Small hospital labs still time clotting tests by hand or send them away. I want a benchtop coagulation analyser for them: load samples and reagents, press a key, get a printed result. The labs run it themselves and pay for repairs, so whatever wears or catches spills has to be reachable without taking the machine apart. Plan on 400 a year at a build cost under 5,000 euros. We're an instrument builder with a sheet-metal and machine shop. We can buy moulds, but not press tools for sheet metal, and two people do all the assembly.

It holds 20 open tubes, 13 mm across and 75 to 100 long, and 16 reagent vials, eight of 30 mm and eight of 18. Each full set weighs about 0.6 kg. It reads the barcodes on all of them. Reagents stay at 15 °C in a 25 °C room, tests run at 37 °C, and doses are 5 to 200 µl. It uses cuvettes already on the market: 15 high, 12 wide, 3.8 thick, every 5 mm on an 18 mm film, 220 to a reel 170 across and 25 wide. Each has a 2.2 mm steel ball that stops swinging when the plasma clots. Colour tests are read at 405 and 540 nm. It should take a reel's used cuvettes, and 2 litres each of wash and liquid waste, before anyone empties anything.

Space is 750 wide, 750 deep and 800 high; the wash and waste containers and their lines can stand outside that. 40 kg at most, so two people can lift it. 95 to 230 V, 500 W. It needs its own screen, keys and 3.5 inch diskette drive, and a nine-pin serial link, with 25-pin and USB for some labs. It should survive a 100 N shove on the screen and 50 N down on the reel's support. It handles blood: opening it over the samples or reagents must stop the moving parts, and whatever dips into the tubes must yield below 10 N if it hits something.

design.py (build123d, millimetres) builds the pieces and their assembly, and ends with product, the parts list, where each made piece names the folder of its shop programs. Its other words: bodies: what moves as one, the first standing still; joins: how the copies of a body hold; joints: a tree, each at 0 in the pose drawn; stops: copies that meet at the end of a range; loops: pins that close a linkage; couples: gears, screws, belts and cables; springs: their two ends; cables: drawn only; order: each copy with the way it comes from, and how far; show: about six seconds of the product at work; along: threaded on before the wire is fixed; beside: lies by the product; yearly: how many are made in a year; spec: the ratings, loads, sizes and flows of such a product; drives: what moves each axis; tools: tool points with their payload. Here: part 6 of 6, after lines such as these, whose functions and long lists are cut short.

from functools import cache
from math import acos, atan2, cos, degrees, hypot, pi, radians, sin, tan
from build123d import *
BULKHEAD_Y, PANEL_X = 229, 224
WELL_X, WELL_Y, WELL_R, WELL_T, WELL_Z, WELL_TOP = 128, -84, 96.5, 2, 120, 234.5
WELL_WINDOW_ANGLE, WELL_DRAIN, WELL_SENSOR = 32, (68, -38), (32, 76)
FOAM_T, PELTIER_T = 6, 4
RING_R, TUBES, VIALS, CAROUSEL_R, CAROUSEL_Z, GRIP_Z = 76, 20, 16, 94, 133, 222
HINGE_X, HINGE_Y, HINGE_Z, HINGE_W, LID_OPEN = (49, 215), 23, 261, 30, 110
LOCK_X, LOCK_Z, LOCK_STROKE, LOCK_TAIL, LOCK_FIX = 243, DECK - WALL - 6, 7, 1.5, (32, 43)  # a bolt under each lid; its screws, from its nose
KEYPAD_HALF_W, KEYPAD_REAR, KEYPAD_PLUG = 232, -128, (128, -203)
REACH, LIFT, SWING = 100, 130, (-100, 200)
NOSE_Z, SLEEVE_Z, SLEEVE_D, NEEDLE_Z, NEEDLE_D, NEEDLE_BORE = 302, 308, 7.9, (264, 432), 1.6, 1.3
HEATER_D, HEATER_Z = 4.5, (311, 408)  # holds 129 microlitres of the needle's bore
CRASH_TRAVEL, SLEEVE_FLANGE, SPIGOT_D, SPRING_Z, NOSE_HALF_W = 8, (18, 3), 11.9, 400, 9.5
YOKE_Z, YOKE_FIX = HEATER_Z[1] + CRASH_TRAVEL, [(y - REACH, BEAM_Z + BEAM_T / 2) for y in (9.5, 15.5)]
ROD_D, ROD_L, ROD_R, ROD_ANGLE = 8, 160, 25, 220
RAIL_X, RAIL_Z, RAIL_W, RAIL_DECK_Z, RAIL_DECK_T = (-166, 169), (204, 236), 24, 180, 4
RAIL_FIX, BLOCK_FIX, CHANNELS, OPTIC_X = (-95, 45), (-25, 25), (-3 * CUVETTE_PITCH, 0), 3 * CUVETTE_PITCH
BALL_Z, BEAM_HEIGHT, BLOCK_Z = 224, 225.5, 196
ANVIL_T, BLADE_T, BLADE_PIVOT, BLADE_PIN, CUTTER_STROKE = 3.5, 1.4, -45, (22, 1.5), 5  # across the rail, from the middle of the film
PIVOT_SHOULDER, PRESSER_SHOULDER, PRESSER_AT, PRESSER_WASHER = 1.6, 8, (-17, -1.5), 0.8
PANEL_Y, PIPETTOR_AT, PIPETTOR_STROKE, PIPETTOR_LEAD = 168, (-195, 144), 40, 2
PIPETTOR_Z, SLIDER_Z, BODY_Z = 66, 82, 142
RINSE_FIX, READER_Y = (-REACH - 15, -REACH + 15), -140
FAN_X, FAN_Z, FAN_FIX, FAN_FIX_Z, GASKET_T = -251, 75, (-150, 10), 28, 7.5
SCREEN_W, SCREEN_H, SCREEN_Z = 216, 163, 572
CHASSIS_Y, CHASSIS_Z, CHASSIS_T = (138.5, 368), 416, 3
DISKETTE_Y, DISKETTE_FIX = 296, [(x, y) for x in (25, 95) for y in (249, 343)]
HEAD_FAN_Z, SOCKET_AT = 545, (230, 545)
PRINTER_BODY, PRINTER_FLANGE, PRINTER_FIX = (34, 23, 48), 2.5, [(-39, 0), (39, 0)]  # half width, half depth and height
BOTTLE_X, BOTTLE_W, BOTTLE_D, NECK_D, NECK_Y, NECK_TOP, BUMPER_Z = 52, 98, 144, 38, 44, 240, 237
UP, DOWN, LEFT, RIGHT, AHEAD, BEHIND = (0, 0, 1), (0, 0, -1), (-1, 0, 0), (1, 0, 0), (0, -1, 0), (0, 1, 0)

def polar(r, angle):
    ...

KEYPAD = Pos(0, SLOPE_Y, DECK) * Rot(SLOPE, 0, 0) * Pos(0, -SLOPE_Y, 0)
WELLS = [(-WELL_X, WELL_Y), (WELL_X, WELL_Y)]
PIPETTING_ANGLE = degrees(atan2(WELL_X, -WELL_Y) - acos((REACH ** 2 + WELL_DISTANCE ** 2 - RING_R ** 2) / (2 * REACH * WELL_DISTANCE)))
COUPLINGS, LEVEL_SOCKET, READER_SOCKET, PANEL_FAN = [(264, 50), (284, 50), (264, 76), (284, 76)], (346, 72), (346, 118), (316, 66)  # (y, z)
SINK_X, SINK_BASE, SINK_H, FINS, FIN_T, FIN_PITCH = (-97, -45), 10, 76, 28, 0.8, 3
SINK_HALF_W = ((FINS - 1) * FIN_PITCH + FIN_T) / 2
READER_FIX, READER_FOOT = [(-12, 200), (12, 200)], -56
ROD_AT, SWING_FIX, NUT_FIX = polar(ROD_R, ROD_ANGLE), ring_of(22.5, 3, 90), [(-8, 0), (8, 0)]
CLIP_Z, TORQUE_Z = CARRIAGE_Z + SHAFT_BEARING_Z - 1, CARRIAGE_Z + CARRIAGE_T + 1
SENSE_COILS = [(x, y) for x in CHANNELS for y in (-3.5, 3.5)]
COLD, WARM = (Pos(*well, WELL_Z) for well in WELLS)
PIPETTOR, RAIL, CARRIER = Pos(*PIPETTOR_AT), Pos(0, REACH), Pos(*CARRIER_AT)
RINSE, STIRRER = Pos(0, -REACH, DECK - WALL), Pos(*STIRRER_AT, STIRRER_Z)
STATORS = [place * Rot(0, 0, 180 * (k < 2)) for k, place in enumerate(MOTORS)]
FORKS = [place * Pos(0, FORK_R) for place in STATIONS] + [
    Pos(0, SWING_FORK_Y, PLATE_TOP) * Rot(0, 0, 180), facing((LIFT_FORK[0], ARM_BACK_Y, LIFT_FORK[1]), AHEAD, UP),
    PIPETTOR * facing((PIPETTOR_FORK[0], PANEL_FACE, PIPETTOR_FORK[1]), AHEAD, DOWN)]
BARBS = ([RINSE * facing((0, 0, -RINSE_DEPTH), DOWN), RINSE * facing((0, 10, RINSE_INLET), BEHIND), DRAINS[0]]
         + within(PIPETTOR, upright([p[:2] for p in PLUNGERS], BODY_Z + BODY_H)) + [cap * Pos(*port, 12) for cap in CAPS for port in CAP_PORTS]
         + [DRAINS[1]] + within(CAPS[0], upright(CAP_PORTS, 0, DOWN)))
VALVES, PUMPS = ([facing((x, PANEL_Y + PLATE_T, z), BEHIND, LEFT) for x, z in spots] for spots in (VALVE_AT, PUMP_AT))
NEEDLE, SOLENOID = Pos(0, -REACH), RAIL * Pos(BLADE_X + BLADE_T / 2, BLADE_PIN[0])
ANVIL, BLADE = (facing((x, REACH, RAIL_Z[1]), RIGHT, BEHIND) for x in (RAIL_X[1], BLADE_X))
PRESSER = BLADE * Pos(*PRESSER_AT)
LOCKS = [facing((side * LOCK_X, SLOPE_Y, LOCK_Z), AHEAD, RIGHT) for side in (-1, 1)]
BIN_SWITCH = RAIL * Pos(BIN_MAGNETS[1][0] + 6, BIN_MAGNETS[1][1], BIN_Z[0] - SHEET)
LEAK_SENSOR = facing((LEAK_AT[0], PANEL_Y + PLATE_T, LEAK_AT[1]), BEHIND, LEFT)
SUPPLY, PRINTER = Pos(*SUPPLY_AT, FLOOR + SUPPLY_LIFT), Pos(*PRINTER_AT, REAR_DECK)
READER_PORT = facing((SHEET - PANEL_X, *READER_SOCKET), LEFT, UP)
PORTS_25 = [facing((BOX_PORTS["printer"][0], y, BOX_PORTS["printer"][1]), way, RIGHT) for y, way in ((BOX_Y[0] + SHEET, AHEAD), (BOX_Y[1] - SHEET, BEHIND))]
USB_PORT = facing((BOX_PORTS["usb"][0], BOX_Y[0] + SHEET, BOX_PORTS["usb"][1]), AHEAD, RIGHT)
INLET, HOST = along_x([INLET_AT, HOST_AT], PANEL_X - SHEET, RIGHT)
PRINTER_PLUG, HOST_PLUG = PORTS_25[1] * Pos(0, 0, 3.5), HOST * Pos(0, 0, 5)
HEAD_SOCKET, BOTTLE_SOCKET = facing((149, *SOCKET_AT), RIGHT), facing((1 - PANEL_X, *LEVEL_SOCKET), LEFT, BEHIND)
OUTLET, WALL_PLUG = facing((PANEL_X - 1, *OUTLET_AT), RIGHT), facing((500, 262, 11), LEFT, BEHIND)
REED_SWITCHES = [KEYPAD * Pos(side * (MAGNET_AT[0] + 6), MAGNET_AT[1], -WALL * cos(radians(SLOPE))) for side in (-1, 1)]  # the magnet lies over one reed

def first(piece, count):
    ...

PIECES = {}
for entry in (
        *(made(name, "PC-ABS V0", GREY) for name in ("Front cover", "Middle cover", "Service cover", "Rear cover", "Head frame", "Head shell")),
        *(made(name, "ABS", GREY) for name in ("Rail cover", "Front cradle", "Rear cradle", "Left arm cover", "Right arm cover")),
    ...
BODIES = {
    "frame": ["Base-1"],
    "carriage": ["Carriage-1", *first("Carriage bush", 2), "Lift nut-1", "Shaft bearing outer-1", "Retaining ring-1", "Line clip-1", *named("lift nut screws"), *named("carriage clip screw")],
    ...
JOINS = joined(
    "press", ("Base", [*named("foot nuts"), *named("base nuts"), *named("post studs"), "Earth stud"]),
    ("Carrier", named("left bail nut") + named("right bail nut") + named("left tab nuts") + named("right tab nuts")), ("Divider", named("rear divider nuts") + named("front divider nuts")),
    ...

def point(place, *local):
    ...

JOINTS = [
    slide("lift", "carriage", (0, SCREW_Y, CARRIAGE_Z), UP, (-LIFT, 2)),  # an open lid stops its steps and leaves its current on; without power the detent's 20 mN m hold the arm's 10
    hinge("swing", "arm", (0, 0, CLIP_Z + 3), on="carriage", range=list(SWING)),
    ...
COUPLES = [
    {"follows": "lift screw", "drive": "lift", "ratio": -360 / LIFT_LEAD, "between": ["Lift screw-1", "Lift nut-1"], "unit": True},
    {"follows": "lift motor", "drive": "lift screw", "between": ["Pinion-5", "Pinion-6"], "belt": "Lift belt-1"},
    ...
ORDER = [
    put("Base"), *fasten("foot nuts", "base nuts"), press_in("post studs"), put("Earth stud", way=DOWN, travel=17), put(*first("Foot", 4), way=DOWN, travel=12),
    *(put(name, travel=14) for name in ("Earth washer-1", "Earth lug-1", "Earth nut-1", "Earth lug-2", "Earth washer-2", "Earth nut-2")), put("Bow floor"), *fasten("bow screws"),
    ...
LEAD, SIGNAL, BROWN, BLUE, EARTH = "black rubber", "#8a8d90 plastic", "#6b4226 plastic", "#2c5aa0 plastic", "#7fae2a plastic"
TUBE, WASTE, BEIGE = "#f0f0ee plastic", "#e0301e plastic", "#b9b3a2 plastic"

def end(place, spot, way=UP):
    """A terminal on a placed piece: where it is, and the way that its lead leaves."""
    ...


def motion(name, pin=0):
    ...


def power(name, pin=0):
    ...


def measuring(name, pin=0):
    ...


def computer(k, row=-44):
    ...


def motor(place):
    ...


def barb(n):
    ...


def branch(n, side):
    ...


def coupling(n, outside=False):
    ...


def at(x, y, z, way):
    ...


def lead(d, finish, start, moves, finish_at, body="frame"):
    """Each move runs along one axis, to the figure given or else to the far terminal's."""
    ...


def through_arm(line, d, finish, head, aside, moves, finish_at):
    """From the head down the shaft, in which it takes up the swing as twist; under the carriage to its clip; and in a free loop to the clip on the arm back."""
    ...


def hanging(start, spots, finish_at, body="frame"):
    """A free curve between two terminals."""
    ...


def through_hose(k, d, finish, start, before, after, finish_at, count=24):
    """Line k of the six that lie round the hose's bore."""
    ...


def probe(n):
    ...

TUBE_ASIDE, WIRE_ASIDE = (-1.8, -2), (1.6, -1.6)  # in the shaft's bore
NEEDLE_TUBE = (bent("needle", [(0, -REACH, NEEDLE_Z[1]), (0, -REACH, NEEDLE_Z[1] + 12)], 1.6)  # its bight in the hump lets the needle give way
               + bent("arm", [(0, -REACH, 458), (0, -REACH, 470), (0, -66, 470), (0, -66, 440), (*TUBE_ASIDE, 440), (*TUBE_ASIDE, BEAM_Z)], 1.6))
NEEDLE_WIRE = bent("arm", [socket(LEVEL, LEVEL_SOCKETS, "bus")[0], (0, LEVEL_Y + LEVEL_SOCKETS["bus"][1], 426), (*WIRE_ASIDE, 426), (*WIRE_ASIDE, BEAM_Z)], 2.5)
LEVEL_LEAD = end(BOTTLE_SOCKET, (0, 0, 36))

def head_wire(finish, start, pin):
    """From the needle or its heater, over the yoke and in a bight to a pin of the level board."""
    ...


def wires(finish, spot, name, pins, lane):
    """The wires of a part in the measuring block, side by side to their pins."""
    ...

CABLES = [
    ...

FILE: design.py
    through_arm("tube", 1.6, TUBE, NEEDLE_TUBE, TUBE_ASIDE, "x-36 y130 x-100 y z132 x z", branch(3, -1)),
    through_arm("wire", 2.5, LEAD, NEEDLE_WIRE, WIRE_ASIDE, "x82 z50 y260 x z y", motion("needle")),
    # motors and their home forks
    lead(3, LEAD, motor(STATORS[0]), "y-104 z52 x-102 z22 y-12 x z46 y262 z y", motion("reagent")),
    lead(3, LEAD, motor(STATORS[1]), "y-104 z64 x108 y260 x z y", motion("sample")),
    lead(3, LEAD, motor(STATORS[2]), "x10 z68 x110 y262 x178 z x y", motion("feed")),
    lead(3, LEAD, motor(STATORS[3]), "y4 z64 x104 y262 z84 x z y", motion("swing")),
    lead(3, LEAD, motor(STATORS[4]), "y2 z112 x-98 y162 x z70 y236 z92 y260 z y", motion("lift")),
    lead(3, LEAD, motor(PIPETTOR * Pos(0, 0, PIPETTOR_Z)), "y106 z62 x-86 y260 x z y", motion("pipettor")),
    lead(2.5, SIGNAL, end(FORKS[0], (0, 11.5, 14)), "z100 x-102 y130 z66 x100 y260 z92 x z y", motion("reagent home")),
    lead(2.5, SIGNAL, end(FORKS[1], (0, 11.5, 14)), "z94 y-20 z64 x112 y244 x y260 z y", motion("sample home")),
    lead(2.5, SIGNAL, end(FORKS[2], (0, 11.5, 14)), "z204 y172 x114 z68 y244 x192 y260 z x y", motion("feed home")),
    lead(2.5, SIGNAL, end(FORKS[3], (0, 14, 8), BEHIND), "y-52 x32 z116 y-12 x116 z66 y236 x z82 y260 z y", motion("swing home")),
    lead(2.5, SIGNAL, end(FORKS[4], (0, 11.5, 14)), "y42 x-90 y132 z70 x100 y248 z92 y264 x126 z x y", motion("lift home")),
    lead(2.5, SIGNAL, end(FORKS[5], (0, 14, 8), BEHIND), "x-84 z66 y260 z84 x62 z186 x z y", motion("pipettor home")),
    lead(1.2, SIGNAL, end(REED_SWITCHES[0], (8, -2, -5), DOWN), "z70 y-188 z190 x-196 z20 y-10 x z48 y260 z y", motion("left lid", -0.5)),
    lead(1.2, SIGNAL, end(REED_SWITCHES[0], (4, -2, -5), DOWN), "z68 y-190 z192 x-198 z22 y-8 x78 z52 y262 x66 z x y", motion("left lid", 0.5)),
    lead(1.2, SIGNAL, end(REED_SWITCHES[1], (-8, -2, -5), DOWN), "z70 y-188 z180 x202 z118 y-8 x86 z46 y260 z188 x z y", motion("right lid", -0.5)),
    lead(1.2, SIGNAL, end(REED_SWITCHES[1], (-4, -2, -5), DOWN), "z68 y-190 z182 x204 z118 y-6 x118 z70 y258 x128 z94 y268 z x y", motion("right lid", 0.5)),
    lead(2.5, SIGNAL, motion("lids"), "y254 z x y", power("lids")),
    # loads and sensors of the power board
    lead(1.6, WASTE, at(-WELL_X - 81, WELL_Y - 8, WELL_Z - 2, LEFT), "x-240 y-44 x-226 y22 x-100 y206 z80 x-88 y260 x z y", power("coolers", -0.8)),
    lead(1.6, WASTE, at(-WELL_X - 78, WELL_Y - 4, WELL_Z - 2, BEHIND), "y", at(-WELL_X - 78, WELL_Y + 4, WELL_Z - 2, AHEAD)),
    lead(1.6, WASTE, at(-WELL_X - 81, WELL_Y + 8, WELL_Z - 2, LEFT), "x-236 z130 y-22 z x y", end(COLD, (-77, SINK_HALF_W + 4, -PELTIER_T - SINK_BASE / 2), BEHIND)),
    lead(1.6, LEAD, end(COLD, (-67, SINK_HALF_W + 4, -PELTIER_T - SINK_BASE / 2), BEHIND), "y24 x-98 y204 z78 x-86 y268 x z y", power("coolers", 0.8)),
    lead(1.6, WASTE, end(RAIL, (-80, -4, RAIL_Z[0] - 1.5), DOWN), "z196 y218 x-90 z80 y268 x z y", power("heater", -0.5)),
    lead(1.6, LEAD, end(RAIL, (-80, 4, RAIL_Z[0] - 1.5), DOWN), "z194 y220 x-92 z80 y270 x z y", power("heater", 0.5)),
    lead(2.5, LEAD, end(STIRRER, (0, 0, -50), DOWN), "z44 x-102 y134 z68 x-82 y272 x-62 z x y", power("stirrer")),
    lead(2.5, LEAD, at(FAN_X + 18, WELL_Y + 40, FAN_Z - 20, BEHIND), "y-24 x-214 y24 z72 x-104 y126 x-80 y260 x z y", power("sink fan")),
    lead(2.5, LEAD, at(-PANEL_X + 8, PANEL_FAN[0], PANEL_FAN[1] + 20, UP), "z x y", power("panel fan")),
    lead(2.5, LEAD, end(PUMPS[0], (0, -11, 38), AHEAD), "z62 y223 x-164 y268 z x y", power("pump 1")),
    lead(2.5, LEAD, end(PUMPS[1], (0, -11, 38), AHEAD), "z66 y260 x z y", power("pump 2")),
    lead(2.5, LEAD, end(VALVES[0], (0, -9.5, 38), AHEAD), "z140 x-210 y260 x z y", power("valve 1")),
    lead(2.5, LEAD, end(VALVES[1], (0, -9.5, 38), AHEAD), "z144 x-208 y264 z x y", power("valve 2")),
    lead(2.5, LEAD, end(SOLENOID, (0, 10, RAIL_Z[1] - 22), BEHIND), "y160 z168 x-94 z72 y266 x z y", power("cutter")),
    lead(2.5, LEAD, end(LOCKS[0], (0, -6, -20), AHEAD), "z212 y-142 z80 y-160 z190 x-247.5 y224 x-216 z152 y264 x z y", power("left lock")),
    lead(2.5, LEAD, end(LOCKS[1], (0, -6, -20), AHEAD), "z212 y-142 z80 y-160 z190 x224 z110 y4 x102 z78 y254 z96 y278 x z y", power("right lock")),
    *(lead(1.2, SIGNAL, end(BIN_SWITCH, (6 + 2 * pole, 2 * pole, -5), DOWN), f"z23 x{79 + pole} z36 y260 z{95 + pole} y{284 + pole} x z y", power("bin", pole)) for pole in (-1, 1)),
    lead(2.5, SIGNAL, end(LEAK_SENSOR, (0, -9, 6)), "y216 x-158 z62 y276 x z y", power("leak")),
    lead(2.5, SIGNAL, end(COLD, (*WELL_SENSOR, -2), DOWN), "z108 y200 z78 x-154 y264 x z y", power("well sensor")),
    lead(2.5, SIGNAL, end(RAIL, (-32, 19, 202), LEFT), "x-120 y180 x-206 z148 y260 x z y", power("rail sensor")),
    lead(2.5, SIGNAL, end(BOTTLE_SOCKET, (0, 0, -14), DOWN), "x z y", power("bottle")),
    # to the computer, up the column
    lead(3, SIGNAL, motion("bus"), "y260 z154 x8 y222 z402 y196 z x y", computer(0)),
    lead(3, SIGNAL, power("bus"), "y260 x4 z156 y222 z402 y198 z508 y168 x z y", computer(1)),
    lead(4, SIGNAL, measuring("bus"), "z206 y182 x-210 z150 y268 x0 y222 z402 y196 z502 y222 z y192 x y", computer(2)),
    lead(2.5, SIGNAL, end(KEYPAD, (*KEYPAD_PLUG, -5), DOWN), "z65 x150 z190 x172 z65 y-191 x104 y-12 x86 z42 y236 x-4 z154 y220 z402 y198 z y176 x y", computer(3)),
    lead(2.5, SIGNAL, at(0, READER_Y - 24, READER_FIX[0][1] + READER_FOOT, DOWN), "z116 x46 y-20 z38 y-4 x84 y236 x-8 z154 y220 z402 y200 z512 y170 x z y", computer(4)),

    lead(2.5, SIGNAL, end(PRINTER, (-20, 0, -PRINTER_BODY[2]), DOWN), "z124 x140 z168 x4 z150 y222 x-12 z402 y200 z510 y166 x z y", computer(5)),
    lead(2.5, SIGNAL, end(READER_PORT, (0, 0, -12), DOWN), "x-6 z146 y218 x16 z402 y200 z x32 y184 x y", computer(7)),
    lead(2.5, SIGNAL, end(HOST, (0, 0, -12), DOWN), "x152 z100 y244 x8 z148 y220 x-16 z402 y200 z x-32 y180 x y", computer(6)),
    # in the interface box
    lead(2.5, SIGNAL, end(PORTS_25[1], (-12, 0, -14), DOWN), "y", end(PORTS_25[0], (-12, 0, -14), DOWN), "box"),
    lead(2.5, SIGNAL, end(PORTS_25[1], (12, 0, -14), DOWN), "y214 x y", end(USB_PORT, (0, 2, -45), DOWN), "box"),
    # in the head
    lead(3, LEAD, at(0, CHASSIS_Y[0], SCREEN_Z + 68, BEHIND), "y168 x-20 z x y", computer(5, 44)),
    lead(3, SIGNAL, at(-13, DISKETTE_Y, CHASSIS_Z + 14, LEFT), "x y184 z y", computer(9)),
    lead(2.5, LEAD, at(0, CHASSIS_Y[1] - 11, HEAD_FAN_Z + 30, UP), "z x y", computer(8, 44)),
    lead(4, LEAD, end(HEAD_SOCKET, (0, 0, -14), DOWN), "x z y", computer(0, 44)),
    head_wire(BLUE, [(-NEEDLE_D / 2, -REACH, 422), (-4, -REACH, 422)], -2),
    *(head_wire(finish, [(x, y - REACH, HEATER_Z[1]), (x, y - REACH, 420.2 - y)], pin)
      for finish, x, y, pin in ((SIGNAL, -1.5, -0.6, -1), (SIGNAL, -1.5, 0.6, 0), (WASTE, 1.5, 0.6, 1), (WASTE, 1.5, -0.6, 2))),
    # measuring block
    *(wire for k, (x, y) in enumerate((x, y) for x in CHANNELS for y in (-26.5, 26.5)) for wire in wires(BROWN, (x, REACH + y, BALL_Z), "coils", (-2, k - 1), 190)),
    *(wire for k, (x, y) in enumerate(SENSE_COILS) for wire in wires(SIGNAL, (x, REACH + y, BLOCK_Z), "sensing", ((-2.5, -1.5), (-0.5, 0.5), (-2.5, -1.5), (1.5, 2.5))[k], 187.6)),
    *(wire for k, y in enumerate((-26.5, 26.5)) for wire in wires(BLUE, (OPTIC_X, REACH + y, BEAM_HEIGHT), "optics", ((-2, 0, -1), (1, 2))[k], 192.4)),
    # outside
    through_hose(0, 4, TUBE, coupling(1, True), [(-320, 318, 48), (-378, 338, 40)], [(66, -312, 328), (18, -330, 305)], barb(6)),
    through_hose(1, 4, TUBE, coupling(3, True), [(-320, 320, 68), (-380, 340, 47)], [(66, -308, 331), (14, -322, 304)], barb(7)),
    through_hose(2, 4, WASTE, coupling(2, True), [(-320, 328, 45), (-384, 342, 38)], [(68, -316, 336), (66, -340, 306)], barb(8)),
    through_hose(3, 4, TUBE, coupling(4, True), [(-320, 331, 66), (-386, 343, 44)], [(72, -313, 330), (72, -333, 302)], barb(9)),
    through_hose(4, 3, TUBE, LEVEL_LEAD, [(-320, 348, 66), (-384, 343, 41)], [(68, -313, 324), (22, -328, 302)], probe(1)),
    through_hose(5, 3, TUBE, LEVEL_LEAD, [(-320, 351, 63), (-381, 340, 36)], [(78, -313, 326), (80, -335, 298)], probe(2)),
    *(lead(3, TUBE, barb(n), "z", end(BARBS[n - 1], (0, 0, NECK_TOP - 6), DOWN)) for n in (11, 12)),
    {"d": 5, "finish": BEIGE, "through": hanging(end(PRINTER_PLUG, (0, 0, 42)), [(146, 345, 244), (165, 396, 180), (205, 402, 60), (280, 372, 8), (318, 322, 22)], end(HOST_PLUG, (0, 0, 42)), "box")},
    {"d": 5, "finish": BEIGE, "through": hanging(end(HEAD_SOCKET, (0, 0, 26)), [(217, 246, 510), (266, 250, 379), (315, 250, 242), (321, 254, 178), (304, 318, 88)], end(OUTLET, (0, 0, 26)))},
    {"d": 7, "finish": LEAD, "through": hanging(end(INLET, (-6, 0, 60)), [(330, 290, 62), (385, 280, 12)], end(WALL_PLUG, (0, 0, 46)))},
]

product = {
    "name": "Benchtop coagulation analyzer",
    "yearly": 400,
    "pieces": PIECES,
    "bodies": BODIES,
    "joins": JOINS,
    "joints": JOINTS,
    "loops": [{"between": ["hub", "arm"], "type": "slot", "at": [*ROD_AT, TORQUE_Z + 5], "along": list(UP), "axis": [*polar(1, ROD_ANGLE), 0]},
              {"between": ["blade", "armature"], "type": "slot", "at": point(BLADE, *BLADE_PIN, BLADE_T / 2), "along": list(BEHIND), "axis": list(RIGHT)}],
    "couples": COUPLES,
    "springs": [{"copy": "Needle spring-1", "from": ["needle", [0, -REACH, SPRING_Z]], "to": ["arm", [0, -REACH, YOKE_Z]]},
                {"copy": "Blade spring-1", "from": ["frame", point(PRESSER, 0, 0, BLADE_T + PRESSER_WASHER)], "to": ["frame", point(PRESSER, 0, 0, PRESSER_SHOULDER)]}],
    "stops": [{"joint": "lift", "at": -LIFT, "between": ["Carriage bush-1", "Buffer-1"]}, {"joint": "lift", "at": 2, "between": ["Carriage bush-2", "Stop collar-1"]},
              {"joint": "pipettor", "at": 0, "between": ["Slider bush-1", "Pipettor plate-1"]}, {"joint": "pipettor", "at": PIPETTOR_STROKE, "between": ["Slider bush-1", "Pipettor body-1"]},
              *({"joint": side + " lid", "at": angle, "between": [side.title() + " lid-1", "Front cover-1"]} for side in ("left", "right") for angle in (0, LID_OPEN)),
              {"joint": "needle", "at": 0, "between": ["Needle sleeve-1", "Arm beam-1"]}, {"joint": "needle", "at": CRASH_TRAVEL, "between": ["Needle sleeve-1", "Needle yoke-1"]},
              *({"joint": "cutter", "at": end_of_stroke, "between": ["Armature-1", "Solenoid-1"]} for end_of_stroke in (-CUTTER_STROKE, 0)),
              *({"joint": side + " lock", "at": thrown, "between": [f"Lock bolt-{n}", f"Lid lock-{n}"]} for n, side in enumerate(("left", "right"), 1) for thrown in (0, LOCK_STROKE)),
              {"joint": "bin", "at": 0, "between": ["Waste bin-1", "Bin tray-1"]}],
    "drives": [{"joint": "swing", "by": ["Stepper-4", "Stepper shaft-4"], "rated": 0.8, "peak": 1.5, "speed": 180},
               {"joint": "lift", "by": ["Stepper-5", "Stepper shaft-5"], "rated": 40, "peak": 80, "speed": 200},
               {"joint": "reagents", "by": ["Stepper-1", "Stepper shaft-1"], "rated": 1, "peak": 1.9, "speed": 90},
               {"joint": "samples", "by": ["Stepper-2", "Stepper shaft-2"], "rated": 1, "peak": 1.9, "speed": 90},
               {"joint": "feed", "by": ["Stepper-3", "Stepper shaft-3"], "rated": 0.6, "peak": 1.1, "speed": 56},
               {"joint": "pipettor", "by": ["Pipettor motor-1", "Pipettor screw-1"], "rated": 120, "peak": 300, "speed": 20},
               {"joint": "stirrer", "by": ["Stirrer motor-1", "Stirrer shaft-1"], "rated": 0.02, "peak": 0.08, "speed": 3600},
               {"joint": "cutter", "by": ["Solenoid-1", "Armature-1"], "rated": 10, "peak": 14, "speed": 100},
               *({"joint": side + " lock", "by": [f"Lid lock-{n}", f"Lock bolt-{n}"], "rated": 0.3, "peak": 1, "speed": 100} for n, side in enumerate(("left", "right"), 1))],
    "tools": [{"on": "Needle tip-1", "at": [0, -REACH, NEEDLE_Z[0]], "payload_kg": 0.001},
              *({"on": name + " carousel-1", "at": [*well, CAROUSEL_Z + 40], "payload_kg": 0.6} for name, well in zip(("Reagent", "Sample"), WELLS))],
    "cables": CABLES,
    "order": ORDER,
    # One test, on a tube keyed in as 75 long: 50 microlitres of plasma by the small plunger, a rinse, then 100 of reagent by the large one. The plungers draw as they sink;
    # 65 microlitres of air lift the reagent wholly into the heater. Both doses leave as a jet, 2 to 3 mm over the liquid. The cutter strikes after the feed,
    # and the lids stay locked until the arm is parked. The needle descends at no more than 120 mm/s.
    "show": [{"move": move, "seconds": seconds} for move, seconds in (
        ({"left lock": LOCK_STROKE, "right lock": LOCK_STROKE}, 0.1),
        ({"swing": PIPETTING_ANGLE, "samples": 72, "reagents": 67.5, "feed": 43.2, "pipettor": 20, "stirrer": 1440}, 1),
        ({"lift": -110}, 0.95), ({"pipettor": 13}, 0.35), ({"lift": 0}, 0.55),
        ({"swing": 188.6}, 0.9), ({"lift": -37}, 0.35), ({"pipettor": 20}, 0.35), ({"lift": 0}, 0.25),
        ({"swing": 0, "feed": 86.4}, 1.05), ({"cutter": -CUTTER_STROKE}, 0.1), ({"cutter": 0}, 0.1), ({"lift": -LIFT, "pipettor": 30}, 1.15), ({"lift": 0}, 0.65),
        ({"swing": -PIPETTING_ANGLE}, 0.2), ({"lift": -122}, 1.05), ({"pipettor": 26.5}, 0.2), ({"lift": 0}, 0.65),
        ({"swing": 180, "pipettor": 24.2}, 1.2), ({"lift": -34}, 0.35), ({"pipettor": 30}, 0.3), ({"lift": 0}, 0.2),
        ({"swing": 0}, 1), ({"left lock": 0, "right lock": 0}, 0.1))],
    "beside": ["Carrier-1", "Bottle-1", "Bottle-2", "Hose-1", *first("Hose sleeve", 2)],
    "spec": {"grams": 32600 + 1200,
             "volts": 230, "watts": 500, "hot": {"Needle heater-1": 41, "Rail heater-1": 37},
             "loads": [{"on": "Head frame-1", "newtons": 100, "way": list(BEHIND)}, {"on": "Front cradle-1", "newtons": 50, "way": list(DOWN)}]},  # a hand's brief push; the two halves of the cradle share it in use
}
